We want a seated row machine for our commercial line: the user sits with the chest against a pad, pulls two handles back and lifts a shrouded weight stack. Gym owners ask for it because beginners hurt their lower backs on unsupported rows. Plan on 1,000 a year, and aim for about €2,000 at the factory gate. It will stand indoors in a row with our other machines, whose weight towers are 1,800 mm high, so its tower has to match. It gets 1.6 by 1.6 m of floor with the handles swung out, and people should be able to see and set the load without walking round it.

Users weigh up to 150 kg and come in all sizes. Give the seat at least 125 mm of height adjustment in steps of 30 mm or less, and the chest pad at least 250 mm of reach. We want about 400 mm of hand travel. Hands should be free to find their own height and width. The load should start at 20 kg or less and go to at least 120 kg, in steps of no more than 10 kg with a half step between. The pull shouldn't vary by more than a quarter from its lightest point to its heaviest.

It will be sweated on, wiped with disinfectant and let go of at full stretch, all day. It has to pass ISO 20957 for commercial gyms, so no fingers in the moving parts. You choose how it's made and who makes it.

The designer's answer:

**What the users do to it**

The seat carries 150 kg, so 1,500 N. The stack comes to 138 kg with everything on, which puts 1,355 N in the cable. The levers worked out below turn that into about 420 N at each hand at the start of a pull. The chest pad takes both hands' reaction, up to 840 N, nearly 0.9 m above the floor. That pair of forces, pad pushed forward and handles pulled back, sizes the seat frame more than the sitter's weight does.

**Where the weights stand**

The tower is about 840 mm wide. In front of the user it would just fit the floor, but the chest pad and levers would stand between the user and the load pin. Set crossways at the side, it adds its 840 mm to arms that reach about half a metre each way, some 1.8 m in all. So it stands on the user's left, turned 71° so that its face looks toward the seat. Two ties and four M10 bolts join it to the seat frame.

**Levers from below**

A handle on a bare cable is cheap, but it guides nobody. Two levers on one shaft do. Hung from above, 500 mm levers would need their shaft about 1,450 mm up, on a tall post in front of the user's face. Pivoted below, the shaft sits at 460 mm on a short stub. The levers are 54 x 3 mm tube in S355, keyed to the shaft and tied together near the top.

They swing 44°, from 10° forward of upright to 34° back. Their swivels move 500 x 0.768 = 384 mm along the arc, but only 500 x (sin 10° + sin 34°) = 366 mm level. More swing at the back would use up the 60 mm left between the levers and the chest pad's nearest setting, so the levers must start 18° forward instead: 500 x (sin 18° + sin 34°) = 434 mm level, 68 mm more. The grips may gain less than the swivels, so their travel is still to be worked out. Crank and arm rests turn forward with the levers, so the stop case has to grow and the low pulleys have to drop, clear of the crank.

**From lever to cable**

A grooved sector would keep the cable's leverage constant, but it needs a formed or machined rim. The cost aim favours a crank: one laser-cut 8 mm plate with a cable eye at 255 mm radius. Its effective arm is 249 mm at the start and 230 mm at the end, and the stack rises 190 mm.

With the handle arms level, each hand pulls 1,355 x 249 / 492 / 2 = 343 N at the start and 1,355 x 230 / 414 / 2 = 376 N at the end. If the user pulls along the arms' resting slope of 26°, the lever's arm is 500 x cos 36° = 404 mm and the start takes 420 N.

The shaft is 25 mm C45 in two 6205 bearings. At the left bearing the cable alone bends it with 1,355 N x 96 mm = 130 N·m, or 85 MPa, with 55 MPa of torsion from the right lever. The outboard grips add more bending, so its fatigue life is to be tested.

With only the lightest load on, the levers and arms lean back at the end of the pull and resist returning. An 11 kg counterweight on the crank's second leg offsets part of that.

**Hands that choose their own path**

Each handle arm hangs on a sleeve that swivels 26° outward on its lever, and a clevis lets it tilt through 90°. The arm carries a side grip and a down grip. The grips lie outboard of the lever, so every pull twists the sleeve against its stop, by an estimated 140 N·m. A 12 mm spring pin through the lever takes it. Its end in the sleeve, 33 mm out, carries 140 / 0.033 = 4,200 N and presses the lever's near wall with 4,900 N: 4,900 / (12 x 3) = 136 MPa, under S355's 355.

**Letting go at full stretch**

The cable must not be the stop. A 30 mm bar on the yoke swings between two rubber bumpers inside a closed case. The longer bumper, 80 mm, catches released handles. The bar's carrier is 6 mm plate in a 9.5 mm slit, too narrow for a finger.

**The stack and its half step**

Sixteen plates of 510 x 80 x 25 mm weigh 7.5 kg each. The head plate with its stem weighs 14 kg and is the lightest load. A 9.5 mm pin goes through plate and stem. The plate's hole is 11 mm and the stem's 13 mm, because thickness errors add up over sixteen plates. A printed label to the right of each plate's hole gives the load, from 21.5 kg at the top to 134 kg. On the left, the slot's edge would hide part of it from the seat. The dial still hides the top two labels and part of the third from there, so these three loads must also be printed on the front panel, to the right of the slot. A dial on the head plate picks up a separate 3.7 kg weight with a quarter turn.

The stack needs far less height than the 1,800 mm the neighbouring towers fix. The spare height lets plates go on over the guide rods, whose tops stop 130 mm short of the beam.

**Seat and chest pad**

The seat's slide has seven windows 25 mm apart, so 150 mm of travel. A pawl 20 mm wide bears on the slide's 3 mm wall: 1,500 / 60 = 25 MPa. The 10 mm bar between two windows governs: held at both ends, it bends under 1,500 x 34 / 8 = 6,400 N·mm, or 128 MPa. Sitting down hard can double that, past S235's 235 MPa, so the slide needs a thicker wall, to be worked out. The tooth's upper and lower faces are arcs about its shaft, so neither the sitter nor the gas spring can turn it out. A side lever frees it and the 130 N gas spring raises the empty seat.

The chest pad moves less often, so a bought index plunger is enough. Thirteen holes give 300 mm. The chest post is 120 x 60 x 3 mm tube. At the foot of the slot that guides the seat's nose it bends under 840 N x 0.67 m = 560 N·m, about 52 MPa in S235.

**Making a thousand a year**

€2,000 and 1,000 machines do not pay for castings or press tools on large parts.

- Frame tubes are stock sections, sawn, milled and MIG welded, then powder coated against sweat. The rear post, brace and arms are drawn with rounder corners than stock tube has, and must change to it. Welds need plain copes and straight cuts.
- Brackets and tower skins are laser cut, then bent or rolled to single radii. The crank stays flat.
- Weight plates are sawn from bright bar and drilled. Cast plates would need patterns and machined faces.
- Bushes and pulleys repeat enough to justify moulds, and the knobs are moulded onto their pins. All get draft, except on the bushes' shanks, which stay straight to fit their holes.
- Guide rods are ground C45 bar, hard chromed, because plastic bushes run on them.
- Front panels are frosted acrylic, so the stack's movement shows.

Bearings, gas spring, index plunger, swaged cable ends, slide bushes, collars and fasteners are bought.

**Order of assembly**

1. Weld and coat the seat frame, tower, carriages, levers and arms.
2. Fit the feet and bolt on the tower, then its front panels.
3. From the tower's open back, stand the rods and load buffers, plates and head plate.
4. Fit pulleys and cable.
5. Fit shaft and bearings, the left lever with its crank, the tie rod, then the right lever. Close the stop case.
6. Hang the arms, then fit seat, latch and pads.
7. Close the rear panel and screw on the top cover.

**Check against the brief**

- Tower height 1,800 mm: met.
- Floor 1.6 x 1.6 m: met, about 1.44 m long and under 1.5 m wide with the arms out.
- Load seen and set without walking round: met by the tower's place, its front slot and the labels on the plates, except at 21.5, 29 and 36.5 kg. The dial hides those labels from the seat, a miss until the front panel shows these loads too.
- Seat, 125 mm in steps of 30 or less: met, 150 mm in steps of 25.
- Chest pad reach 250 mm: met, 300 mm.
- Hand travel 400 mm: missed. The swivels move 366 mm level, and I estimate about 340 mm at the grips.
- Free hand height and width: height met, within 90° of tilt. Width met only in part: the sleeves swivel 26° outward, but a straight pull turns them back to their stops, so a wider path takes an outward push. Would you accept that, since a freer path needs a different linkage?
- Load 20 to 120 kg, steps up to 10 kg, half step: met, 14 to 138 kg by 7.5 kg with a 3.7 kg half step.
- Pull within a quarter: met only at full load with the arms kept level, 343 to 376 N before friction, or 10%. A pull along the resting slope starts at 420 N and gets lighter if the hands stay low: at the same slope it ends at 1,355 x 230 / (500 x cos 8°) / 2 = 315 N, a miss. From the levers' new start the arms rest at 26° - 8° = 18°, and the crank's effective arm is about 230 mm at both ends. A pull along that slope runs from 1,355 x 230 / (500 x cos 36°) / 2 = 385 N to 1,355 x 230 / (500 x cos 16°) / 2 = 324 N, 19% apart. At the lightest loads the weight of levers and arms, left out of these sums, can make the pull fade by more than a quarter. So a heavier counterweight must balance levers and arms, its size and the room for it to be worked out. Then other paths, light loads and friction are to be tested.
- 150 kg user: not shown. The seat's slide needs its thicker wall, and the fatigue life at the corners of the chest post's slot, left out of the 52 MPa, is to be worked out. Then both are to be load tested.
- Release at full stretch and ISO 20957: to be tested, with the fatigue life of the swivel pins and the pivot shaft. Keeping fingers out is missed: the crank and counterweight swing without a cover, and the slot for the load pin, about 70 mm wide, leaves the moving plates within reach. The arm buffers also close on the levers where a hand can get in. Crank and counterweight need a fixed cover, each clevis a soft shroud, and the slot a clear self-closing door with room for both knobs. Their shapes are to be worked out, the cover's once the heavier counterweight has its size. That door and the levers' new start crowd a hand on the left handle when it is swung out, so the tower must move away from it, within the 100 mm of floor still free; how far is to be worked out.
- Sweat and disinfectant: not shown. Alcohol wipes can craze the acrylic panels and the ABS knobs, pad pans and rear panel, so plastics that withstand them must be chosen and tried.
- €2,000: not costed, and no maker is chosen; both wait for quotes. The flat crank, sawn plates and stock tube serve it.

Weak spots I accept: the force at the hands is not the number on the stack, and changes with the arms' angle. The pin has 3.5 mm of play in the stem. The empty seat floats up about 5 mm in its window. The machine is heavy, an estimated 310 kg.

The model that follows shows none of these changes yet. Every one of them holds up its release, the cover, the shrouds and the door first, because fingers are at risk.

design.py (build123d, millimetres) builds the pieces and their assembly, and ends with product, the parts list, where each made piece names the folder of its shop programs. Part 1 of 3:

FILE: design.py
"""Seated row machine with a shrouded weight stack. The user faces +y, with the tower on the left."""
from math import asin, atan2, cos, degrees, hypot, radians, sin, sqrt, tan

from build123d import *


# Tube sections: width, height, corner radius; or a diameter
WALL, THIN_WALL = 3, 2
POST, RAIL, REAR_POST, BRACE = (120, 60, 29), (100, 50, 24), (60, 60, 20), (50, 50, 20)
STUB, BEAM, SLIDE, SILL = (60, 40, 6), (80, 50, 6), (80, 40, 6), (120, 40, 6)
ARM, NOSE, LEVER, BAR = (60, 30, 12), (70, 40, 8), (54,), (25,)
PLATE_T, RIB_T, SHEET_T = 8, 6, 4
WINDOW_R = 5
LEVER_CAP, NOSE_CAP = (LEVER, 12, 0, 15), (NOSE, 11, 3)  # tube, height of the head, rim, slant of the top

# Seat frame
FOOT_H, SOLE = 34, 8
FRONT_FOOT, REAR_FOOT = (176, 112, 38), (116, 108, 34)
POST_TOP, RAIL_Z, RAIL_START = 295, 60, 24
CHEST_Y, CHEST_FOOT, CHEST_TOP, VENT_Z = 390, RAIL_Z + 2, 756, 145
BRACE_Y, BRACE_LEAN = 835, 17
PAWL_WINDOW = (42, 120, 275)  # width, bottom, top
BEAM_GAP, POST_COLLAR_W = (54, 214, POST_TOP + 20), 20

# Seat and latch
SEAT_STEP, SEAT_STEPS = 25, 6
SEAT_TRAVEL = SEAT_STEP * SEAT_STEPS
SEAT_Z, POST_FLOOR, SEAT_BUFFER_T = 301, SOLE + PLATE_T, 4
SLIDE_FOOT = POST_FLOOR + SEAT_BUFFER_T
NOTCH, NOTCH_TOP = (34, 15), 245
TONGUE, TONGUE_L, TONGUE_IN = (73, 43, 6), 54, 27
BEAM_Z, BEAM_END = SEAT_Z - BEAM[0] / 2, CHEST_Y - POST[1] / 2 - 4
TONGUE_SLOT = (46, BEAM_Z - TONGUE[0] / 2 - SEAT_BUFFER_T, BEAM_Z + TONGUE[0] / 2 + SEAT_TRAVEL)
TONGUE_PIN, LINER_SCREW_Z, LINER_PLAY = 14, 245, 0.4
ADJUSTERS, ADJUST, ADJUSTER_IN = (190, 262), 2.5, 3  # two M10 x 1 set screws move the left liner 2.5 either way
LATCH_Y, LATCH_Z, LATCH_D, PAWL_HEEL = -40, 170, 12, (-20, 58)
LATCH_X, LATCH_SLOPE, LATCH_ENDS, LATCH_TAIL = 78, 29, (-46, 54), -34
LATCH_BRACKET = (46, 42, 74)  # inside width, inside depth, height
PAWL_T, SPRING_UP, SPRING_D, SPRING_WIRE, SPRING_SEAT = 20, 36, 10, 1.1, -4
TOOTH_L, TOOTH_T = 8, 9  # the pawl's tooth: its reach into a window, and its thickness
SPRING_BACK = -POST[1] / 2 - LATCH_BRACKET[1] - LATCH_Y
SPRING_L = SPRING_SEAT - SPRING_BACK
LATCH_SWING = degrees(asin(-SPRING_BACK / hypot(*PAWL_HEEL)) + atan2(*PAWL_HEEL))
GRIP_Y, GRIP_T, GRIP_TAB = -248, 24, (50, 16)

# Pads: length, near and far width, near and far corner, thickness, edge radius, depth and wall of the pan, screw spacing
SEAT = dict(length=564, near=244, far=316, corners=(36, 80), thick=58, edge=24, pan=52, wall=3, screws=(90, 280))
CHEST = dict(length=336, near=248, far=172, corners=(34, 58), thick=58, edge=28, pan=18, wall=3.2, screws=(80, 110))
SEAT_Y, CHEST_LEAN, CHEST_UP = 34, 7, 140
BOARD_T, COVER_T, COVER_WRAP, PAD_SPACER_D, PAN_HOLE = 15, 1, 20, 20, 20.5

# Chest pad slide
CHEST_STEP, CHEST_STEPS = 25, 12  # the grips start 260 to 560 ahead of the pad
CHEST_TRAVEL = CHEST_STEP * CHEST_STEPS
CHEST_SLIDE, CHEST_SLEEVE, CHEST_SLEEVE_L, CHEST_SLIDE_Z = (40, 40, 6), (50, 50, 5), 150, 720
GLIDE_L, GLIDE_FLANGE, GLIDE_BUTTON = 40, 3, 8  # a telescope bush snaps into each end of the sleeve
INDEX_AT, INDEX_HOLE, INDEX_BOSS, INDEX_STROKE = 88, 9, (24, 16, 20), 8  # for an M16 x 1.5 index plunger with an 8 mm pin

# Lever yoke
PIVOT_Y, PIVOT_Z, LEAN, SWING = 805, 460, 10, 44  # the swing gives 385 of stroke and 190 of lift, and ends 60 short of the nearest chest pad
HOUSING_D, HOUSING_L, SHAFT_D, SHOULDER = 66, 94, 25, 25  # one bore: two circlips locate the right bearing, and the left one floats
CIRCLIP, CIRCLIP_GROOVE = (55, 46, 2), 2.2  # DIN 472, 52 x 2
MAIN_BEARING, PULLEY_BEARING = (25, 33.6, 52, 15), (10, 16.4, 30, 9)  # 6205 and 6200: bore, split, outside, width
HUB_D, HUB_NECK, HUB_NECK_L, HUB_L = 60, 40, 23, 94
KEY, KEY_X = (8, 7, 40), 105  # DIN 6885 A
LEVER_FOOT_X, LEVER_X, LEVER_KINK, LEVER_BEND_R, LEVER_START, LEVER_L = 100, 74, 6, 160, 16, 608
REACH, TIE_Z, TIE_D = 500, 566, 10
CRANK_R, CRANK_ANGLE, CABLE_X, CABLE_BACK, CABLE_D = 255, -14, -129, 244, 6.4  # the cable leaves its pulley within 4.5 degrees of the groove
COUNTERWEIGHT, COUNTERWEIGHT_R, COUNTERWEIGHT_SCREWS = (120, 125), 220, (-30, 30)  # 11 kg opposite the levers, so that the head plate alone returns them

# Stroke stops: a bar on the yoke swings between two rubber bumpers in a closed case
STOP_R, STOP_ANGLE, STOP_BAR = 190, -10, (30, 44)
BUMPER_D, BUMPER_L, END_BUMPER_L = 50, 80, 25  # the long one takes the 60 J of released handles
STOP_CASE, STOP_CASE_Y, STOP_SLIT, STOP_BLOCK_T = (72, 52), 174, 9.5, 15  # the slit is too narrow for a finger (ISO 20957-1)

# Handle arms: a sleeve swivels on each lever, and a clevis tilts on the sleeve. Its hinge is canted, so a pull carries the arm out past the chest pad
SLEEVE_D, SLEEVE_BORE, SLEEVE_L, FLANGE_D, FLANGE_T = 76, 60, 84, 70, 3
SPLAY, ARM_SLOPE, ARM_ROLL = 6, 26, 22
SPREAD, TILT = 26, 90  # how far an arm swivels out and tilts up; a level pull ends at a tilt of 77
SWIVEL_PIN = (12, 70)  # the swivel's stop: it takes the pull's moment about the lever at every stroke
BOSS_D, BOSS_SEAT, BOSS_END = 20, 36.5, 49
BUSH_L, BUSH_LAND, BARB = 20, 17, 0.35  # each bush snaps over a land in its hole
CLEVIS_W, CLEVIS_T, CLEVIS_BEND, CLEVIS_R, CLEVIS_WEB, WEB_EDGES = 2 * BOSS_END + 3, 6, 10, 18, 92, (-46, 30)
ARM_ROOT_X, ARM_ROOT_Z, ARM_L, ARM_MITRE, NOSE_ENDS, BUFFER_SCREW_X = 20, -6, 310, 60, (-72, 72), 26
BAR_L, BAR_SLANT, BAR_CAP_D, BAR_CAP_L, BAR_CAP_IN, GRIP_L = 160, 8, 34, 26, 20, 128
SIDE_GRIP_D, DOWN_GRIP_D = 32, 42

# Tower: x across its front, y to its back
TOWER_X, TOWER_TURN, TOWER_H, ARCH_R, BOW_R, BOW_Y = -710, 71, 1800, 900, 2400, 76
HALF_W, SIDE_R, SIDE_FLAT, SKIN_T = 310, 62, 48, 2
PAD_T, FRAME_TOP, HEADER_Z, KICK_TOP, KICK_SCREW_Z = 6, 1510, 1505, 145, 48
PANEL_T, PANEL_TOP, PANEL_X, SLOT_X, FASCIA_T, FASCIA_GAP = 3, 1540, 306, 38, 1.5, 0.5
CHANNEL_TOP, CHANNEL_SCREW_Y, CHANNEL_SCREWS = 1738, 45.5, (326, 876, 1426)
REAR_RAIL_W, PANEL_SCREW_X, PANEL_SCREWS = 28, 294, range(276, 1477, 400)  # the rear panel unscrews for service
PANEL_BUSH = [(8, 0), (8, PANEL_T + 0.1), (16, PANEL_T + 0.1), (16, PANEL_T + 1)]  # takes the screw's pull and lets the panel grow
RIVET_NUT = (9, 6, 14)  # M6, flush head
TRIM_LEG, TRIM_WEB, CAP_SCREW_X, PLACARD, PLACARD_Z = 17, 26, 335, (228, 245, 0.5), 1525
RISER = (27, 33)  # the cable rises this far from the middle of the tower's side

# Weight stack
WEIGHT, WEIGHTS, PINNED = (510, 80, 25), 16, 2  # 7.5 kg each
HEAD, HEAD_BUSH_D, HEAD_BUSH_H = (360, 80, 60), 33, 50
ROD_X, ROD_D, BUSH_D, BUSH_BORE, BUSH_RECESS, BUFFER_H = 80, 25, 30, 25.5, 35, 20
ROD_GAP, ROD_SPIGOT = 130, (16, 25)  # the plates go on and off between the rods' tops and the beam
RECESS_DEPTH = (WEIGHT[2] - BUSH_LAND) / 2
STEM_D, STEM_UP, STEM_TIP, STEM_HOLE, PIN_D, PIN_HOLE, PIN_L = 25, 40, 14, 13, 9.5, 11, 95  # the pin goes in with plate and stem 2.5 out of line
STEM_PIN_Z, PLUNGER_Z, PLUNGER_D, PLUNGER_TIP = 14, 44, 10, 64
PLUNGER_SCREW_Y, DETENT_Y, DETENT_BALL, DIMPLE = 27, -27, 3.5, (3, 1.5)  # the dial clicks off and on at each quarter turn
PIN_KNOB, DIAL_KNOB, DIAL_Y = (32, 58), (52, 60), -80  # diameter, length
MAGNET, MAGNET_GAP = (15, 10, 2), 0.2  # sunk in the knob, it holds with about 15 N
LABEL, LABEL_T, LABEL_X = (22, 16, 2), 0.5, 24  # right of the pin's hole, where the seat sees it through the slot, but for the top three behind the dial
ADD_ON, ADD_ON_SLEEVE, ADD_ON_SLEEVE_L, ADD_ON_Y, KEYHOLE = (80, 12, 500), (90, 20, 4), 380, 54, (30, 14)  # 3.7 kg

# Pulleys
PULLEY_D, PULLEY_R, PULLEY_GAP, LOW_PULLEY_Z, TOP_PULLEY_Z = 115, 52, 34, 275, 1625
KEEPER_D, KEEPER_R = 6, PULLEY_D / 2 + 5  # pins keep a slack cable in the top grooves, as the guard's floor does in the low ones
GUARD_H, GUARD_END, GUARD_LOBE, STANDOFF_L = 126, -34, 80, 43
LOW_TIE_Z, HIGH_TIE_Z, TIE_END = 100, 430, -20
GUSSET_W, GUSSET_L = 70, 122
JOINT_BOLTS = [(-245, LOW_TIE_Z), (-70, LOW_TIE_Z), (-170, HIGH_TIE_Z), (-70, HIGH_TIE_Z)]


def polar(radius, angle):
    return Vector(radius * cos(radians(angle)), radius * sin(radians(angle)))


# Places that follow. RIGHT, LEFT, FRONT, BACK and DOWN point a piece's z that way; SIDEWAYS stands a plate in the y-z plane.
RIGHT, LEFT, FRONT, BACK, DOWN = Rot(0, 90, 0), Rot(0, -90, 0), Rot(90, 0, 0), Rot(-90, 0, 0), Rot(180, 0, 0)
SIDEWAYS, QUARTER, BOTH = Location(Plane.YZ), Rot(0, 0, 90), (Rot(0, 0, 0), Rot(0, 0, 180))
ON_FLOOR = (Align.CENTER, Align.CENTER, Align.MIN)
RAIL_TOP, STUB_FOOT = RAIL_Z + RAIL[1] / 2, PIVOT_Z - STUB[1] / 2
CABLE_Y, HUB_X = PIVOT_Y + CABLE_BACK, SHOULDER + MAIN_BEARING[3]
JOINT_Y = CABLE_Y + PULLEY_BEARING[3] / 2 + STANDOFF_L + SKIN_T
REAR_Y, RAIL_END, STUB_START = JOINT_Y - REAR_POST[1] / 2, JOINT_Y - REAR_POST[1] - SHEET_T, 27
STOP_AT, STOP_END_AT, ANCHOR_AT = polar(STOP_R, STOP_ANGLE), polar(STOP_R, STOP_ANGLE + SWING), polar(CRANK_R, CRANK_ANGLE)
STOP_FLOOR, STOP_ROOF = STOP_AT.Y - STOP_BAR[0] / 2 - BUMPER_L, STOP_END_AT.Y + STOP_BAR[0] / 2 + END_BUMPER_L
STOP_X, STOP_BLOCKS = RIB_T / 2 - HUB_X - HUB_NECK_L, (STOP_FLOOR - STOP_BLOCK_T / 2, STOP_ROOF + STOP_BLOCK_T / 2)
COUNTERWEIGHT_AT = Rot(0, 0, -90 - LEAN) * Pos(COUNTERWEIGHT_R, 0)
TIE_HALF = LEVER_X + sqrt((LEVER[0] / 2 - WALL) ** 2 - (TIE_D / 2) ** 2)
SIDE_X, BASE_Z, ARCH_Z = HALF_W + SIDE_FLAT, PAD_T + PLATE_T, TOWER_H - SKIN_T - ARCH_R
SILL_TOP, BEAM_TOP = BASE_Z + SILL[0], FRAME_TOP + BEAM[1]
STACK_Z = SILL_TOP + SHEET_T + BUFFER_H
HEAD_Z = STACK_Z + WEIGHTS * WEIGHT[2]
ADD_ON_HOLE_Z = HEAD_Z + PLUNGER_Z - SILL_TOP - SHEET_T
FASCIA_R, FASCIA_Y = BOW_R + FASCIA_GAP + FASCIA_T, BOW_Y + FASCIA_GAP + FASCIA_T
TOWER = Pos(TOWER_X, CABLE_Y - RISER[1] - polar(SIDE_X, TOWER_TURN).Y, 0) * Rot(0, 0, TOWER_TURN)
SIDE_AT = (TOWER * Pos(SIDE_X, 0, 0)).position
RISER_AT = (TOWER.inverse() * Pos(SIDE_AT + RISER)).position
CABLE_PLANE = TOWER * Rot(0, 0, degrees(atan2(RISER_AT.Y, RISER_AT.X)))
LOW_PULLEYS, TOP_PULLEYS = (CABLE_X - PULLEY_R, SIDE_AT.X + RISER[0] + PULLEY_R), (RISER_AT.length - PULLEY_R, PULLEY_R)
TIE_START = round(SIDE_AT.X) - 20
GUSSET_Z = [z + s * (tie[0] + RIB_T) / 2 for z, tie in ((LOW_TIE_Z, SILL), (HIGH_TIE_Z, STUB)) for s in (-1, 1)]
PIVOT, LATCH = Pos(0, PIVOT_Y, PIVOT_Z), Pos(0, LATCH_Y, LATCH_Z)
YOKE = PIVOT * Rot(-LEAN, 0, 0)
CLEVISES = [Pos((YOKE * Pos(s * LEVER_X, 0, REACH)).position) * Rot(0, 0, s * SPLAY) * Rot(ARM_SLOPE, 0, 0) * Rot(0, s * ARM_ROLL, 0) for s in (1, -1)]
HINGE_IN_YOKE, LEVER_IN_CLEVIS = Plane(YOKE.inverse() * CLEVISES[0]).x_dir, Plane(CLEVISES[0].inverse() * YOKE).z_dir
SLEEVE_TURN, CANT = degrees(atan2(HINGE_IN_YOKE.Y, HINGE_IN_YOKE.X)), degrees(asin(-HINGE_IN_YOKE.Z))


# Shared features
def outline(section, inset=0):
    """A circle or a rounded rectangle, shrunk by inset."""
    with BuildSketch() as sketch:
        if len(section) == 1:
            Circle(section[0] / 2 - inset)
        else:
            RectangleRounded(section[0] - 2 * inset, section[1] - 2 * inset, max(section[2] - inset, 0.5))
    return sketch.sketch


def tube(section, start, end, wall=WALL, mitres=(0, 0)):
    """A length of tube along z; a mitre raises the +x side of its cut."""
    with BuildPart() as part:
        with BuildSketch(Plane.XY.offset(start - section[0])):
            add(outline(section))
            add(outline(section, wall), mode=Mode.SUBTRACT)
        extrude(amount=end - start + 2 * section[0])
        for z, mitre, keep in zip((start, end), mitres, (Keep.TOP, Keep.BOTTOM)):
            split(bisect_by=Plane(Pos(0, 0, z) * Rot(0, -mitre, 0)), keep=keep)
    return part.part


def ring(outside, bore, length):
    return tube((outside,), 0, length, (outside - bore) / 2)


def turned(outside, bore=(), blend=0):
    """A round piece from its outside and its bore, each a list of (diameter, z) with z rising; blend rounds its corners."""
    bore = bore or [(0, outside[0][1]), (0, outside[-1][1])]
    with BuildPart() as part:
        with BuildSketch(Plane.XZ) as sketch:
            Polygon(*[(d / 2, z) for d, z in [*outside, *reversed(bore)]], align=None)
            if blend:
                fillet(sketch.vertices().filter_by(lambda v: v.X > 0), blend)
        revolve()
    return part.part


def mirrored(half):
    return [(d, -z) for d, z in reversed(half)] + half


def drill(d, *places, depth=200):
    """Holes along the z of each place, depth to either side of it."""
    with Locations(*places):
        Cylinder(d / 2, 2 * depth, mode=Mode.SUBTRACT)


def holes(d, *points):
    """Round holes in a sketch."""
    with Locations(*points):
        Circle(d / 2, mode=Mode.SUBTRACT)


def patch(x0, x1, y0, y1, mode=Mode.ADD):
    """A rectangle in a sketch, by its edges."""
    with Locations(((x0 + x1) / 2, (y0 + y1) / 2)):
        Rectangle(abs(x1 - x0), abs(y1 - y0), mode=mode)


def fan(inner, outer, start, end):
    """Part of a ring, between two angles."""
    with BuildSketch() as sketch:
        with BuildLine():
            arcs = [CenterArc((0, 0), radius, start, end - start) for radius in (outer, inner)]
            Line(arcs[0] @ 1, arcs[1] @ 1)
            Line(arcs[1] @ 0, arcs[0] @ 0)
        make_face()
    return sketch.sketch


def channel(width, depth, t, radius=None):
    """The section of a bent U: the inside of its web is on y = 0 and its legs point to +y."""
    radius = radius or t
    with BuildSketch() as sketch:
        with Locations((0, depth)):
            RectangleRounded(width + 2 * t, 2 * (depth + t), radius + t)
            RectangleRounded(width, 2 * depth, radius, mode=Mode.SUBTRACT)
        patch(-width, width, -t, depth, Mode.INTERSECT)
    return sketch.sketch


def window(width, bottom, top, side):
    """A window in the -y or +y wall of an upright tube."""
    with BuildSketch(Plane.XZ) as sketch:
        with Locations((0, (bottom + top) / 2)):
            RectangleRounded(width, top - bottom, WINDOW_R)
    extrude(sketch.sketch, amount=-side * POST[1], mode=Mode.SUBTRACT)


def cope(section, place):
    """Cuts the seat for a tube that lies along the z of place."""
    extrude(place * outline(section), amount=200, both=True, mode=Mode.SUBTRACT)


def make_plug(section, head=4, rim=0, slant=0):
    """A rubber tube cap: a rounded head on a hollow skirt that is 0.8 tight in the tube."""
    low = head - section[0] / 2 * tan(radians(slant))
    with BuildPart() as part:
        extrude(outline(section, -rim), amount=2 * head)
        split(bisect_by=Plane(Pos(0, 0, head) * Rot(slant, 0, 0)), keep=Keep.BOTTOM)
        fillet(part.faces().sort_by(Axis.Z)[-1].edges(), low - 2)
        extrude(outline(section, WALL - 0.4), amount=-12)
        extrude(Pos(0, 0, low - 4) * outline(section, WALL + 3), amount=-head - 12, mode=Mode.SUBTRACT)
    return part.part


# Seat frame, MIG welded
def make_front_post():
    with BuildPart() as part:
        add(tube(POST, SOLE, POST_TOP))
        window(*PAWL_WINDOW, -1)
        window(*BEAM_GAP, 1)
        drill(5, Pos(POST[0] / 2, 0, LINER_SCREW_Z) * RIGHT, depth=10)
        drill(10, *[Pos(-POST[0] / 2, 0, z) * RIGHT for z in ADJUSTERS], depth=10)  # M10 x 1
    return part.part


def make_base_rail():
    with BuildPart() as part:
        add(tube(RAIL, RAIL_START, RAIL_END))
        cope(POST, FRONT)
    return part.part


def make_rail_end():
    with BuildPart() as part:
        extrude(outline(RAIL), amount=SHEET_T)
        drill(8, Pos())  # vent
    return part.part


SLEEVE_WINDOW = (CHEST_SLEEVE[0] + 0.3, *[CHEST_SLIDE_Z + s * (CHEST_SLEEVE[1] / 2 + 0.15) for s in (-1, 1)])


def make_chest_post():
    with BuildPart() as part:
        add(tube(POST, CHEST_FOOT, CHEST_TOP))
        cope(RAIL, Pos(0, 0, RAIL_Z) * FRONT)
        window(*TONGUE_SLOT, -1)
        for side in (1, -1):
            window(*SLEEVE_WINDOW, side)
        drill(8, Pos(0, -POST[1] / 2, VENT_Z) * FRONT, depth=10)  # vent; a peg of the welding jig in it sets the post the right way round
    return part.part


def make_rear_post():
    return tube(REAR_POST, SOLE, STUB_FOOT)


BRACE_L = (STUB_FOOT - RAIL_TOP) / cos(radians(BRACE_LEAN))


def make_brace():
    return tube(BRACE, 0, BRACE_L, mitres=(BRACE_LEAN, BRACE_LEAN))


def make_pivot_stub():
    with BuildPart() as part:
        add(tube(STUB, STUB_START, JOINT_Y - PIVOT_Y))
        cope((HOUSING_D,), RIGHT)
    return part.part


HOUSING_MOUTH, GROOVE_FLOORS = MAIN_BEARING[2] + 2, (SHOULDER - CIRCLIP_GROOVE, HUB_X)


def make_bearing_housing():
    end = HOUSING_L / 2
    with BuildPart() as part:
        add(turned(mirrored([(HOUSING_D, end)]), mirrored([(MAIN_BEARING[2], end - 1), (HOUSING_MOUTH, end)])))
        drill(CIRCLIP[0], *[Pos(0, 0, z + CIRCLIP_GROOVE / 2) for z in GROOVE_FLOORS], depth=CIRCLIP_GROOVE / 2)
    return part.part

def stop_case_half(t, crown=0):
    """A channel about the stop case's middle, with its web toward -y."""
    length, width = STOP_CASE
    bottom, top = STOP_FLOOR - STOP_BLOCK_T, STOP_ROOF + STOP_BLOCK_T
    with BuildPart() as part:
        extrude(Pos(0, -width / 2, bottom) * channel(length + 2 * (SHEET_T - t), (width - STOP_SLIT) / 2, t), amount=top - bottom)
        if crown:
            extrude(Pos(0, -width / 2, top - 2) * FRONT * outline((crown,)), amount=t)
        drill(6.6, *[Pos(0, 0, z) * FRONT for z in STOP_BLOCKS])
    return part.part


def make_stop_ear():
    return stop_case_half(SHEET_T, crown=62)


def make_stop_cover():
    return stop_case_half(SKIN_T)


def make_stop_block(drilled=True):
    with BuildPart() as part:
        extrude(outline((STOP_CASE[0] - 0.4, STOP_CASE[1], 5)), amount=STOP_BLOCK_T / 2, both=True)
        if drilled:
            drill(6.6, FRONT)
    return part.part


def make_joint_plate():
    """Three fingers, for the two ties and the first pulley; a thin stay holds the pulley's finger down."""
    with BuildPart() as part:
        with BuildSketch() as sketch:
            patch(-36, STUB[0] / 2, LOW_TIE_Z - SILL[0] / 2, PIVOT_Z + STUB[1] / 2)
            patch(-290, 0, LOW_TIE_Z - SILL[0] / 2, LOW_TIE_Z + SILL[0] / 2)
            patch(LOW_PULLEYS[0] - 25, 0, LOW_PULLEY_Z - 35, LOW_PULLEY_Z + 35)
            patch(-195, 0, HIGH_TIE_Z - STUB[0] / 2, HIGH_TIE_Z + STUB[0] / 2)
            patch(-128, -120, LOW_TIE_Z, LOW_PULLEY_Z)
            fillet(sketch.vertices(), 4)
            holes(11, *JOINT_BOLTS, (LOW_PULLEYS[0], LOW_PULLEY_Z))
        extrude(amount=PLATE_T)
    return part.part

def make_post_plate():
    """The front post's floor, with a seat for the gas spring, and the chest post's lid"""
    with BuildPart() as part:
        extrude(outline(POST, WALL + 0.2), amount=PLATE_T)
        drill(6.6, Pos())
    return part.part


def make_post_collar():
    """A horseshoe that keeps the front post's slotted mouth from spreading"""
    with BuildPart() as part:
        with BuildSketch() as sketch:
            add(outline(POST, -POST_COLLAR_W))
            add(outline(POST, -0.2), mode=Mode.SUBTRACT)
            patch(-BEAM_GAP[0] / 2, BEAM_GAP[0] / 2, 0, POST[1], Mode.SUBTRACT)
            fillet(sketch.vertices().filter_by(lambda v: abs(v.X) < BEAM_GAP[0] / 2 + 1).group_by(Axis.Y)[-1], 3)
        extrude(amount=PLATE_T)
    return part.part


GLIDE_HOLES = (GLIDE_L / 2, CHEST_SLEEVE_L - GLIDE_L / 2)


def make_chest_sleeve():
    with BuildPart() as part:
        add(tube(CHEST_SLEEVE, 0, CHEST_SLEEVE_L, THIN_WALL))
        drill(INDEX_BOSS[1] + 1, Pos(CHEST_SLEEVE[0] / 2, 0, INDEX_AT) * RIGHT, depth=10)
        drill(GLIDE_BUTTON, *[Pos(0, 0, z) * FRONT for z in GLIDE_HOLES])
    return part.part


def make_index_boss():
    return ring(*INDEX_BOSS)


CHEST_STOP_AT = CHEST_SLEEVE_L + GLIDE_FLANGE + CHEST_TRAVEL + KEEPER_D / 2
CHEST_SLIDE_ENDS = (-GLIDE_FLANGE - CHEST_SLEEVE[0] / 2 * tan(radians(CHEST_LEAN)), CHEST_STOP_AT + 18)
INDEX_HOLES = range(INDEX_AT, INDEX_AT + CHEST_TRAVEL + 1, CHEST_STEP)


def make_chest_slide():
    with BuildPart() as part:
        add(tube(CHEST_SLIDE, *CHEST_SLIDE_ENDS, mitres=(-CHEST_LEAN, 0)))
        drill(INDEX_HOLE, *[Pos(CHEST_SLIDE[0] / 2, 0, z) * RIGHT for z in INDEX_HOLES], depth=10)
        drill(KEEPER_D, Pos(0, 0, CHEST_STOP_AT) * RIGHT)
    return part.part


def make_chest_plate():
    """Its back is on z = 0, and meets the front bush at y = 0; the tab that closes the slide reaches below the pad"""
    with BuildPart() as part:
        with BuildSketch() as sketch:
            patch(-54, 54, -20, CHEST_UP + 72)
            patch(-28, 28, -52, 0)
            fillet(sketch.vertices(), 8)
            holes(9, *[Pos(0, CHEST_UP) * place for place in pad_screws(CHEST)])
        extrude(amount=PLATE_T)
    return part.part


def make_foot(size, post):
    """A rubber shoe, 0.8 tight on the post, cored from below."""
    with BuildPart() as part:
        extrude(outline(size), amount=FOOT_H, taper=3)
        fillet(part.edges().group_by(Axis.Z)[-1], 9)
        extrude(Pos(0, 0, SOLE) * outline(post, 0.4), amount=FOOT_H, mode=Mode.SUBTRACT)
        with BuildSketch():
            add(outline(size, 8))
            add(outline(post, -7), mode=Mode.SUBTRACT)
        extrude(amount=FOOT_H - SOLE, mode=Mode.SUBTRACT)
    return part.part


# Seat carriage and latch
def make_seat_slide():
    with BuildPart() as part:
        add(tube(SLIDE, SLIDE_FOOT, SEAT_Z))
        for top in range(NOTCH_TOP - SEAT_TRAVEL, NOTCH_TOP + 1, SEAT_STEP):
            window(NOTCH[0], top - NOTCH[1], top, -1)
    return part.part


def make_seat_beam():
    with BuildPart() as part:
        add(tube(BEAM, SLIDE[1] / 2, BEAM_END))
        drill(8, Pos(0, 0, BEAM_END - TONGUE_PIN) * FRONT)
    return part.part


def make_seat_tongue():
    """Runs in the chest post's slot and ends the seat's travel."""
    with BuildPart() as part:
        extrude(outline(TONGUE), amount=TONGUE_L)
        drill(8, Pos(0, 0, TONGUE_IN - TONGUE_PIN) * FRONT)
    return part.part


def make_seat_plate(drilled=True):
    with BuildPart() as part:
        with BuildSketch() as sketch:
            Rectangle(SEAT["screws"][0] + 36, SEAT["screws"][1] + 36)
            patch(-GRIP_TAB[0] / 2, GRIP_TAB[0] / 2, GRIP_Y - GRIP_TAB[1] - SEAT_Y, 0)
            fillet(sketch.vertices(), 4)
            holes(9, *pad_screws(SEAT))
        extrude(amount=PLATE_T)
        if drilled:
            drill(6, Pos(0, -SEAT_Y, 0))  # M6, for the gas spring
    return part.part


def make_seat_grip():
    with BuildPart() as part:
        extrude(outline((92, 60, 26)), amount=GRIP_T)
        fillet(part.edges().group_by(Axis.Z)[-1], 14)
        with BuildSketch():
            RectangleRounded(76, 44, 18)
            Rectangle(92, 18, mode=Mode.SUBTRACT)
            Rectangle(GRIP_TAB[0] - 1, PLATE_T - 0.6)
        extrude(amount=GRIP_TAB[1], mode=Mode.SUBTRACT)
    return part.part


def make_liner(back=0):
    """A plastic profile between the round side of the post and the slide; back is the room behind one that set screws adjust"""
    with BuildPart() as part:
        with BuildSketch():
            add(Pos(LINER_PLAY - back, 0) * outline(POST, WALL + LINER_PLAY))
            add(Pos(0.2 - LINER_PLAY, 0) * outline(SLIDE, -LINER_PLAY), mode=Mode.SUBTRACT)
            patch(BEAM_GAP[0] / 2, POST[0], -POST[1], POST[1], Mode.INTERSECT)
        extrude(amount=POST_TOP - POST_FLOOR)
        d, depth, levels = (11, ADJUSTER_IN, ADJUSTERS) if back else (3.2, 13, [LINER_SCREW_Z])
        drill(d, *[Pos(POST[0] / 2 - WALL - back, 0, z - POST_FLOOR) * RIGHT for z in levels], depth=depth)
    return part.part


def make_seat_buffer():
    """The slide lands on it, between the liners"""
    with BuildPart() as part:
        extrude(outline((50, 50, 4)), amount=SEAT_BUFFER_T)
        drill(12, Pos())
    return part.part


def make_latch_bracket(drilled=True):
    with BuildPart() as part:
        extrude(Pos(0, SPRING_BACK, -16) * channel(*LATCH_BRACKET[:2], SHEET_T), amount=LATCH_BRACKET[2])
        drill(8, FRONT)  # to drive the pawl's pin
        if drilled:
            drill(LATCH_D + 0.4, RIGHT)
            drill(6, Pos(0, 0, SPRING_UP) * FRONT)  # for the peg that seats the spring
    return part.part


def make_pawl(drilled=True):
    """Its tooth lies between two arcs about the shaft, so neither the sitter's weight nor the gas spring can turn it out."""
    seat = Vector(-SLIDE[1] / 2 - LATCH_Y, NOTCH_TOP - LATCH_Z)
    with BuildPart() as part:
        with BuildSketch() as sketch:
            Polygon((-12, -12), (12, -12), (12, 30), (seat.X, 52), (seat.X, 80), (8, 80), PAWL_HEEL, (PAWL_HEEL[0], 52), (-12, 48), align=None)
            fillet(sketch.vertices().group_by(Axis.Y)[0], 10)
            add(fan(seat.length - TOOTH_T, 80, 60, 80))
            patch(seat.X + TOOTH_L, 80, 0, 80, Mode.SUBTRACT)
            Circle(seat.length, mode=Mode.INTERSECT)
        extrude(amount=PAWL_T)
        if drilled:
            drill(LATCH_D + 0.1, Pos())
            drill(4, Pos(0, 0, PAWL_T / 2) * RIGHT)
            drill(SPRING_D + 1, Pos(SPRING_SEAT - 10, SPRING_UP, PAWL_T / 2) * RIGHT, depth=10)
    return part.part


LATCH_SHAFT_END, PAWL_SPACER = LATCH_X - 4, (18, LATCH_D + 0.4, (LATCH_BRACKET[0] - PAWL_T) / 2 - 0.5)


def make_pawl_spacer():
    return ring(*PAWL_SPACER)


def make_latch_shaft():
    with BuildPart() as part:
        add(turned([(LATCH_D, LATCH_TAIL), (LATCH_D, LATCH_SHAFT_END)]))
        drill(4, FRONT)
    return part.part


def make_latch_lever():
    with BuildPart() as part:
        add(tube(BAR, *LATCH_ENDS))
        drill(LATCH_D + 0.2, Pos(-BAR[0] / 2, 0, 0) * RIGHT, depth=10)
    return part.part


def make_latch_spring():
    return tube((SPRING_D,), 0, SPRING_L, SPRING_WIRE)


# Pads: the back of the board is on z = 0
def pad_screws(pad):
    return GridLocations(*pad["screws"], 2, 2).local_locations


def pad_plan(pad, inset=0):
    y, near, far = pad["length"] / 2, pad["near"] / 2, pad["far"] / 2
    with BuildSketch() as sketch:
        Polygon((-near, -y), (near, -y), (far, y), (-far, y), align=None)
        fillet(sketch.vertices().group_by(Axis.Y)[0], pad["corners"][0])
        fillet(sketch.vertices().group_by(Axis.Y)[-1], pad["corners"][1])
        if inset:
            offset(amount=-inset)
    return sketch.sketch


def cushion(pad, inset):
    with BuildPart() as part:
        extrude(Pos(0, 0, inset - COVER_T) * pad_plan(pad, inset), amount=pad["thick"] + COVER_T - 2 * inset)
        fillet(part.edges().group_by(Axis.Z)[-1], pad["edge"] - inset)
    return part.part


def make_board(pad):
    with BuildPart() as part:
        extrude(pad_plan(pad, COVER_T), amount=BOARD_T)
        drill(10, *pad_screws(pad))  # for M8 tee nuts
    return part.part


def make_foam(pad):
    with BuildPart() as part:
        add(cushion(pad, COVER_T))
        split(bisect_by=Plane.XY.offset(BOARD_T))
    return part.part


def make_cover(pad):
    """Vinyl cloth, stretched over the foam and wrapped under the board."""
    with BuildPart() as part:
        add(cushion(pad, 0))
        add(cushion(pad, COVER_T), mode=Mode.SUBTRACT)
        extrude(pad_plan(pad, COVER_WRAP), amount=-COVER_T, mode=Mode.SUBTRACT)
    return part.part


def pan_body(pad, inset, beyond=0):
    with BuildPart() as part:
        extrude(Pos(0, 0, beyond - COVER_T) * pad_plan(pad, inset), amount=pad["pan"] + beyond - inset, dir=(0, 0, -1))
        draft(part.faces().filter_by(Plane.XY, reverse=True), Plane.XY.offset(-COVER_T), -5)
        fillet(part.edges().group_by(Axis.Z)[0], pad["pan"] / 2 + 3 - inset)
    return part.part


def make_pan(pad):
    with BuildPart() as part:
        add(pan_body(pad, 0))
        add(pan_body(pad, pad["wall"]), mode=Mode.SUBTRACT)
        drill(PAN_HOLE, *pad_screws(pad))
    return part.part


def pad_spacer(pad):
    return PAD_SPACER_D, 10, pad["pan"] + COVER_T + 0.2  # stands proud of the pan, so that the screw clamps no plastic


def make_pad_spacer(pad):
    return ring(*pad_spacer(pad))


# Lever yoke
SHAFT_END = HUB_X + HUB_L - 1
SHAFT_HALF = [(30, SHOULDER), (SHAFT_D, SHOULDER), (SHAFT_D, HUB_X), (SHAFT_D - 0.04, HUB_X + 1),
              (SHAFT_D - 0.04, SHAFT_END - 1), (SHAFT_D - 2, SHAFT_END)]
KEY_FLOOR, KEY_ROOF, SHAFT_TAP = SHAFT_D / 2 - 4, SHAFT_D / 2 + 3.3, 26  # DIN 6885 key seat and keyway


def make_pivot_shaft():
    with BuildPart() as part:
        add(turned(mirrored(SHAFT_HALF)))
        with BuildSketch(Plane.YZ.offset(KEY_FLOOR)):
            with Locations((0, -KEY_X), (0, KEY_X)):
                SlotOverall(KEY[2], KEY[0], rotation=90)
        extrude(amount=KEY[1], mode=Mode.SUBTRACT)
        drill(10, Pos(0, 0, -SHAFT_END), Pos(0, 0, SHAFT_END), depth=SHAFT_TAP)  # M10
    return part.part


HUB = [(31, 0), (31, 4), (HUB_NECK, 4), (HUB_NECK, HUB_NECK_L), (HUB_D - 2, HUB_NECK_L), (HUB_D, HUB_NECK_L + 1), (HUB_D, HUB_L - 1), (HUB_D - 2, HUB_L)]


def make_hub():
    with BuildPart() as part:
        add(turned(HUB, [(SHAFT_D, 0), (SHAFT_D, HUB_L)]))
        with BuildSketch():
            patch(0, KEY_ROOF, -KEY[0] / 2, KEY[0] / 2)
        extrude(amount=HUB_L, mode=Mode.SUBTRACT)
    return part.part


HUB_COVER = (56, HUB_NECK - 1, HUB_X + HUB_NECK_L - HOUSING_L / 2 - 2)


def make_hub_cover():
    return ring(*HUB_COVER)


LEVER_KNEE = Vector(LEVER_X, 0, (LEVER_FOOT_X - LEVER_X) / tan(radians(LEVER_KINK)))
LEVER_WAY = (LEVER_KNEE - (LEVER_FOOT_X, 0, 0)).normalized()
LEVER_FOOT = LEVER_WAY * LEVER_START + (LEVER_FOOT_X, 0, 0)


def make_lever():
    with BuildPart() as part:
        with BuildLine() as path:
            FilletPolyline(LEVER_FOOT, LEVER_KNEE, (LEVER_X, 0, LEVER_L), radius=LEVER_BEND_R)
        with BuildSketch(Plane(LEVER_FOOT, x_dir=(0, 1, 0), z_dir=LEVER_WAY)):
            add(outline(LEVER))
            add(outline(LEVER, WALL), mode=Mode.SUBTRACT)
        sweep(path=path.wire())
        cope((HUB_D,), RIGHT)
        drill(TIE_D + 0.5, Pos(0, 0, TIE_Z) * RIGHT, depth=LEVER_X)
        drill(6.6, Pos(0, 0, TIE_Z) * RIGHT)
        drill(SWIVEL_PIN[0], Pos(LEVER_X, 0, REACH) * FRONT)  # for the swivel's stop pin
    return part.part


def make_thrust_ring():
    return ring(FLANGE_D, LEVER[0] + 0.4, SHEET_T)


TIE_TAP = 18


def make_tie_rod():
    with BuildPart() as part:
        Cylinder(TIE_D / 2, 2 * TIE_HALF)
        drill(6, Pos(0, 0, -TIE_HALF), Pos(0, 0, TIE_HALF), depth=TIE_TAP)  # M6
    return part.part


def make_crank():
    """A saddle on the left hub, with one leg for the cable and one for the counterweight."""
    screws = [(COUNTERWEIGHT_AT * Pos(x, 0)).position for x in COUNTERWEIGHT_SCREWS]
    legs = (ANCHOR_AT, 13, CRANK_ANGLE), (screws[1], 22, -90 - LEAN)
    tip, heel = ([at + polar(r, angle + side) for side in (90, -90)] for at, r, angle in legs)
    with BuildPart() as part:
        with BuildSketch() as sketch:
            Polygon(polar(46, 25), *tip, crotch := polar(62, -57), *heel, polar(46, -139), (0, 0), align=None)
            fillet(sketch.vertices().sort_by_distance(crotch)[0], 20)
            for at, r, _ in legs:
                add(Pos(at) * outline((2 * r,)))
            holes(HUB_D, (0, 0))
            holes(8.5, ANCHOR_AT)
            holes(11, *screws)
        extrude(amount=PLATE_T)
    return part.part


COUNTERWEIGHT_TAP = 22


def make_counterweight():
    with BuildPart() as part:
        add(make_pin(*COUNTERWEIGHT))
        drill(10, *[Pos(x, 0) for x in COUNTERWEIGHT_SCREWS], depth=COUNTERWEIGHT_TAP)  # M10
    return part.part


def make_stop_plate():
    """Reaches along x through the slit of the stop case, and carries the stop bar."""
    with BuildPart() as part:
        with BuildSketch():
            Circle(36)
            Polygon(polar(36, -83), (STOP_R, -11), (STOP_R, 11), polar(36, 83), align=None)
            holes(STOP_BAR[0], (STOP_R, 0))
            holes(HUB_NECK + 0.3, (0, 0))
        extrude(amount=RIB_T)
    return part.part


def make_stop_bar():
    return make_pin(*STOP_BAR)


def make_bumper(length):
    return make_pin(BUMPER_D, length)


# Handle arms
SLEEVE_CLEAR, SLEEVE_GROOVE = LEVER[0] + 2, (SLEEVE_BORE + 2, SLEEVE_L / 2 - BUSH_L - 1, SLEEVE_L / 2 - BUSH_LAND)
SLOT_TURN = SLEEVE_TURN + SPREAD / 2
SLEEVE_SLOT = (SLEEVE_D * sin(radians(SPREAD / 2) + asin(SWIVEL_PIN[0] / SLEEVE_D)), SWIVEL_PIN[0] + 2)  # its ends meet the stop pin


def make_swivel_sleeve():
    groove, floor, land = SLEEVE_GROOVE
    seat = [(SLEEVE_CLEAR, floor), (groove, floor), (groove, land), (SLEEVE_BORE, land), (SLEEVE_BORE, SLEEVE_L / 2)]
    with BuildPart() as part:
        add(turned(mirrored([(SLEEVE_D, SLEEVE_L / 2)]), mirrored(seat)))
        drill(BOSS_D + 0.2, *[Rot(0, CANT, 0) * way * Pos(0, 0, BOSS_END) for way in (RIGHT, LEFT)], depth=BOSS_END - BOSS_SEAT)
        with BuildSketch(Plane(Rot(0, 0, -SLOT_TURN) * BACK)):
            SlotOverall(*SLEEVE_SLOT)
        extrude(amount=SLEEVE_D, mode=Mode.SUBTRACT)
    return part.part


def make_trunnion_boss():
    return ring(BOSS_D, 8, BOSS_END - BOSS_SEAT)  # M8


def snap_bush(hole, bore, flange, height):
    """A straight shank between a flange and a barb with a lead-in; flange and bore have a degree of taper."""
    taper, catch = tan(radians(1.1)), -BUSH_LAND - 0.3
    outside = [(hole - 1, -BUSH_L), (hole + 2 * BARB, catch - 0.5), (hole + 2 * BARB, catch), (hole - 0.1, catch), (hole - 0.1, 0), (flange, 0), (flange - taper * height, height)]
    return turned(outside, [(bore, -BUSH_L), (bore + taper * (BUSH_L + height), height)])


def make_swivel_bush():
    return snap_bush(SLEEVE_BORE, LEVER[0] + 0.5, FLANGE_D, FLANGE_T)


TRUNNION_L = 10
TRUNNION = [(13.7, 0), (13.7, TRUNNION_L - 2), (22, TRUNNION_L - 2), (22, TRUNNION_L)], [(8.2, 0), (8.2, TRUNNION_L)]


def make_trunnion():
    return turned(*TRUNNION)


def make_clevis():
    low, high = WEB_EDGES
    with BuildPart() as part:
        with BuildSketch(Plane.YZ):
            front, knee = -CLEVIS_WEB - CLEVIS_T, 25 - CLEVIS_WEB
            Polygon((front, low), (knee, low), polar(CLEVIS_R, -74), polar(CLEVIS_R, 86), (knee, high), (front, high), align=None)
            Circle(CLEVIS_R)
            holes(14, (0, 0))
        extrude(amount=CLEVIS_W, both=True)
        extrude(Pos(0, -CLEVIS_WEB, 0) * channel(CLEVIS_W, 2 * CLEVIS_WEB, CLEVIS_T, CLEVIS_BEND), amount=CLEVIS_W, both=True, mode=Mode.INTERSECT)
        drill(6, *[Pos(x, 0, ARM_ROOT_Z) * FRONT for x in (-BUFFER_SCREW_X, BUFFER_SCREW_X)])
    return part.part

def make_arm_buffer():
    """A rubber wedge inside the clevis: one flank lies on the lever at rest, the other meets it at full tilt"""
    rest = degrees(atan2(LEVER_IN_CLEVIS.Y, LEVER_IN_CLEVIS.Z))
    with BuildPart() as part:
        with BuildSketch(Plane.ZX):
            patch(-CLEVIS_WEB, -SLEEVE_L / 2, *WEB_EDGES)
            holes(124, (0, 0))  # clears sleeve and thrust ring
            for tilt in (0, TILT):
                Rectangle(LEVER[0], 4 * CLEVIS_WEB, rotation=tilt - rest, mode=Mode.SUBTRACT)
        extrude(amount=CLEVIS_W / 2 - CLEVIS_BEND - 0.5, both=True)
        drill(3.2, *[Pos(ARM_ROOT_Z, y, -CLEVIS_WEB) for y in (-BUFFER_SCREW_X, BUFFER_SCREW_X)], depth=13)
    return part.part


def make_arm():
    return tube(ARM, 0, ARM_L, THIN_WALL, (0, ARM_MITRE))


def make_arm_nose():
    with BuildPart() as part:
        add(tube(NOSE, *NOSE_ENDS))
        drill(6, RIGHT)  # vents the arm while it is welded
    return part.part


def make_handle_bar():
    return tube(BAR, 0, BAR_L, mitres=(BAR_SLANT, 0))


GRIP_BORE = BAR[0] - 0.6


def make_side_grip():
    return ring(SIDE_GRIP_D, GRIP_BORE, GRIP_L)


def make_down_grip():
    """A barrel that fills the palm."""
    with BuildPart() as part:
        with BuildSketch(Plane.XZ):
            with BuildLine():
                belly = ThreePointArc((SIDE_GRIP_D / 2, 0), (DOWN_GRIP_D / 2, GRIP_L / 2), (SIDE_GRIP_D / 2, GRIP_L))
                Polyline(belly @ 1, (GRIP_BORE / 2, GRIP_L), (GRIP_BORE / 2, 0), belly @ 0)
            make_face()
        revolve()
    return part.part


BAR_CAP = ([(BAR_CAP_D, 0), (BAR_CAP_D, BAR_CAP_L - 3), (BAR_CAP_D - 6, BAR_CAP_L)],
           [(BAR[0] + 0.4, 0), (BAR[0] + 0.4, BAR_CAP_IN), (0, BAR_CAP_IN), (0, BAR_CAP_L)])


def make_bar_cap():
    with BuildPart() as part:
        add(turned(*BAR_CAP))
        drill(4, Pos(BAR_CAP_D / 2, 0, BAR_CAP_IN / 2) * RIGHT, depth=8)  # M4
    return part.part


# Tower
def bow(radius, half):
    """The plan between two arcs that follow the front and rear panel."""
    with BuildSketch() as sketch:
        Rectangle(2 * half, 4 * BOW_Y)
        for side in (1, -1):
            with Locations((0, side * (BOW_R - BOW_Y))):
                Circle(radius, mode=Mode.INTERSECT)
    return sketch.sketch

def tower_plan():
    """Round ends and bowed faces, a little proud of the sides and headers."""
    r = SIDE_R + 2
    with BuildSketch() as sketch:
        with BuildLine():
            for s in (1, -1):
                ThreePointArc((-s * HALF_W, -s * r), (0, -s * (FASCIA_Y + 4)), (s * HALF_W, -s * r))
                Line((s * HALF_W, -s * r), (s * SIDE_X, -s * r))
                ThreePointArc((s * SIDE_X, -s * r), (s * (SIDE_X + r), 0), (s * SIDE_X, s * r))
                Line((s * SIDE_X, s * r), (s * HALF_W, s * r))
        make_face()
    return sketch.sketch


def under_arch():
    """All that lies below the top cover."""
    with BuildPart() as part:
        with BuildSketch(Plane.XZ):
            with Locations((0, ARCH_Z)):
                Circle(ARCH_R)
            patch(-2 * HALF_W, 2 * HALF_W, -10, ARCH_Z)
        extrude(amount=2 * BOW_Y, both=True)
    return part.part


def bowed(radius, t, x0, x1, z0, z1):
    """A curved sheet on the tower's front, by its outer radius."""
    with BuildPart() as part:
        with BuildSketch(Plane((0, BOW_R - BOW_Y, z0))):
            add(fan(radius - t, radius, *[270 + degrees(asin(x / radius)) for x in (x0, x1)]))
        extrude(amount=z1 - z0)
    return part.part


def make_tower_base():
    with BuildPart() as part:
        extrude(tower_plan(), amount=PLATE_T)
        drill(12, *[turn * Pos(HALF_W + SILL[1] / 2, 0, 0) for turn in BOTH])  # drains
    return part.part


def make_tower_pad():
    with BuildPart() as part:
        with BuildSketch():
            Circle(SIDE_R)
            patch(-SIDE_FLAT, 0, -SIDE_R, SIDE_R)
            patch(-SIDE_FLAT, SIDE_R, -SIDE_R, SIDE_R, Mode.INTERSECT)
        extrude(amount=PAD_T)
    return part.part


def make_upright():
    with BuildPart() as part:
        add(tube(SILL, BASE_Z, FRAME_TOP, THIN_WALL))
        drill(RIVET_NUT[0], *[Pos(side * CHANNEL_SCREW_Y, SILL[1] / 2, z) * FRONT for side in (1, -1) for z in CHANNEL_SCREWS], depth=10)
    return part.part


ROD_HOLE, KICK_HOLE_X = ROD_D + 0.5, KICK_SCREW_Z - BASE_Z - SILL[0] / 2


def make_sill():
    with BuildPart() as part:
        add(tube(SILL, -HALF_W, HALF_W))
        drill(ROD_HOLE, *[Pos(SILL[0] / 2, 0, z) * RIGHT for z in (-ROD_X, ROD_X)], depth=10)
        drill(RIVET_NUT[0], Pos(KICK_HOLE_X, -SILL[1] / 2, 0) * FRONT, depth=10)
    return part.part


def make_top_beam():
    with BuildPart() as part:
        add(tube(BEAM, -HALF_W - SILL[1], HALF_W + SILL[1]))
        drill(ROD_HOLE, *[Pos(0, 0, z) * FRONT for z in (-ROD_X, 0, ROD_X)])
    return part.part


def make_panel_rib():
    """Backs the panels at their top and bottom"""
    with BuildPart() as part:
        with BuildSketch():
            add(bow(BOW_R - PANEL_T, HALF_W - REAR_RAIL_W - 2))
            patch(1 - SLOT_X, SLOT_X - 1, -BOW_Y, 0)  # keeps the front panels apart
            holes(ROD_HOLE + 1, (-ROD_X, 0), (0, 0), (ROD_X, 0))
        extrude(amount=SHEET_T)
    return part.part


def make_pulley_cheek():
    """The pair is welded against a gauge 0.5 wider than the pulleys, and is drawn as the bolts close it"""
    with BuildPart() as part:
        with BuildSketch() as sketch:
            patch(TOP_PULLEYS[1] - 25, TOP_PULLEYS[0] + 25, BEAM_TOP - TOP_PULLEY_Z, KEEPER_R + 12)
            fillet(sketch.vertices().group_by(Axis.Y)[-1], 20)
            holes(10.5, *[(x, 0) for x in TOP_PULLEYS])
            holes(KEEPER_D, *[(x, KEEPER_R) for x in TOP_PULLEYS])
        extrude(amount=SHEET_T)
    return part.part


def make_tower_side(cable=False):
    with BuildPart() as part:
        with BuildLine(Plane.XY.offset(BASE_Z)) as plan:
            Line((HALF_W, -SIDE_R), (SIDE_X, -SIDE_R))
            CenterArc((SIDE_X, 0), SIDE_R, -90, 180)
            Line((SIDE_X, SIDE_R), (HALF_W, SIDE_R))
        skin = Shell((Shell.extrude(plan.wire(), (0, 0, TOWER_H)) & under_arch()).faces())
        if cable:  # a window for the low pulley, a hole for the top pulley's bolt and slots for the gussets
            facing = Pos(SIDE_X, 0, LOW_PULLEY_Z) * Rot(0, 0, degrees(asin(RISER[1] / SIDE_R)) - TOWER_TURN) * SIDEWAYS
            slots = [Pos(SIDE_X, 0, z) * SIDEWAYS * Face.make_rect(GUSSET_W + 6, RIB_T + 3) for z in GUSSET_Z]
            bolt = TOWER.inverse() * CABLE_PLANE * Pos(TOP_PULLEYS[0], 0, TOP_PULLEY_Z) * BACK
            for opening in (facing * outline((30, PULLEY_D + 15, WINDOW_R)), bolt * outline((22,)), *slots):
                skin -= extrude(opening, amount=2 * SIDE_R, mode=Mode.PRIVATE)
        thicken(skin.faces(), amount=SKIN_T)
    return part.part


COVER_LUG = (2 * (SIDE_R - SKIN_T), 25, PLATE_T)


def make_cover_lug():
    with BuildPart() as part:
        Box(*COVER_LUG, align=ON_FLOOR)
        drill(6, Pos())  # M6
    return part.part


CRUSH_TUBE, CRUSH_HOLE = (16, 10.4, SILL[1] - WALL), 16.5  # carries a bolt's pull across the hollow tie


def make_tie(section, z):
    with BuildPart() as part:
        add(tube(section, TIE_START, TIE_END))
        bolts = [Pos(0, section[1] / 2, x) * FRONT for x, level in JOINT_BOLTS if level == z]
        drill(11, *bolts)
        drill(CRUSH_HOLE, *bolts, depth=10)
    return part.part


def make_crush_tube():
    return ring(*CRUSH_TUBE)


def make_tie_gusset():
    """Joins a tie to the whole width of the upright, and passes the tower's side untouched"""
    root = HALF_W + SILL[1]
    with BuildPart() as part:
        with BuildSketch():
            half = [(root, SILL[0] / 2 - SILL[2]), (SIDE_X + 15, SILL[0] / 2 - SILL[2]), (SIDE_X + 42, GUSSET_W / 2), (SIDE_X + GUSSET_L, GUSSET_W / 2)]
            Polygon(*[(x, -y) for x, y in half], *reversed(half), align=None)
            holes(22, RISER_AT)
        extrude(amount=RIB_T)
    return part.part


def make_pulley_lug():
    with BuildPart() as part:
        with BuildSketch() as sketch:
            patch(-6, 80, LOW_TIE_Z - LOW_PULLEY_Z, 25)
            patch(-25, 0, -25, 25)
            fillet(sketch.vertices(), 8)
            holes(11, (0, 0))
        extrude(amount=PLATE_T)
    return part.part


def make_cable_guard():
    with BuildPart() as part:
        with BuildSketch() as sketch:
            with Locations((LOW_PULLEYS[1], 0)):
                Circle(GUARD_LOBE)
            patch(LOW_PULLEYS[1], GUARD_END, -GUARD_H / 2, GUARD_H / 2)
            patch(LOW_PULLEYS[1] - 16, GUARD_END, -GUARD_H, GUARD_H, Mode.INTERSECT)
            fillet(sketch.vertices(), 5)
            holes(11, *[(x, 0) for x in LOW_PULLEYS])
        extrude(amount=SHEET_T)
    return part.part


GUARD_CHANNEL = (GUARD_H - 2 * SKIN_T, JOINT_Y - SKIN_T - CABLE_Y + PULLEY_GAP / 2 - 1)  # inside width and depth


def make_guard_channel():
    """Shuts in the low pulleys from the tower's side to the rear post; the cable leaves by a narrow notch"""
    with BuildPart() as part:
        extrude(Pos(SIDE_AT.X, JOINT_Y - SKIN_T, 0) * SIDEWAYS * QUARTER * channel(*GUARD_CHANNEL, SKIN_T), amount=GUARD_END - SIDE_AT.X)
        drill(2 * SIDE_R + 6, Pos(SIDE_AT))
        drill(11, *[Pos(x, JOINT_Y, 0) * FRONT for x in LOW_PULLEYS])
        with BuildSketch(Plane((CABLE_X, CABLE_Y - 10, 0))):
            SlotOverall(46, STOP_SLIT, rotation=90)
        extrude(amount=GUARD_H, mode=Mode.SUBTRACT)
    return part.part


PULLEY_W = 16


def make_pulley():
    """A hub that is moulded round a 6200 bearing and laps both its sides, a web, and a round-bottomed groove."""
    seat, half, root, rim = PULLEY_BEARING[2] / 2, PULLEY_BEARING[3] / 2, PULLEY_R - CABLE_D / 2, PULLEY_D / 2
    face = [(seat, half), (seat - 2, half), (seat - 1.8, 6.5), (seat + 3.6, 6.5), (seat + 4, 2), (root - 4, 2), (root, 5.5), (rim - 2, PULLEY_W / 2), (rim, PULLEY_W / 2), (rim, 5.5), (PULLEY_R - 1, 3)]
    with BuildPart() as part:
        with BuildSketch(Plane.XZ) as sketch:
            Polygon(*[(r, -z) for r, z in face], *reversed(face), align=None)
            fillet(sketch.vertices().filter_by(lambda v: abs(v.Y) == 2), 1.5)
            holes(CABLE_D + 0.4, (PULLEY_R + 0.2, 0))
        revolve()
    return part.part


PULLEY_SPACER = (16, 10.4, (PULLEY_GAP - PULLEY_BEARING[3]) / 2)


def make_pulley_spacer():
    return ring(*PULLEY_SPACER)


STANDOFF = [(30, 0), (30, STANDOFF_L - 8), (PULLEY_SPACER[0], STANDOFF_L - 2), (PULLEY_SPACER[0], STANDOFF_L)]


def make_pulley_standoff():
    """Holds a low pulley so far from the joint plate that the crank passes it by 25"""
    return turned(STANDOFF, [(PULLEY_SPACER[1], 0), (PULLEY_SPACER[1], STANDOFF_L)])

CAP_SCREWS = [turn * Pos(0, 0, ARCH_Z) * Rot(0, degrees(asin(CAP_SCREW_X / ARCH_R)), 0) * Pos(0, 0, ARCH_R) for turn in BOTH]
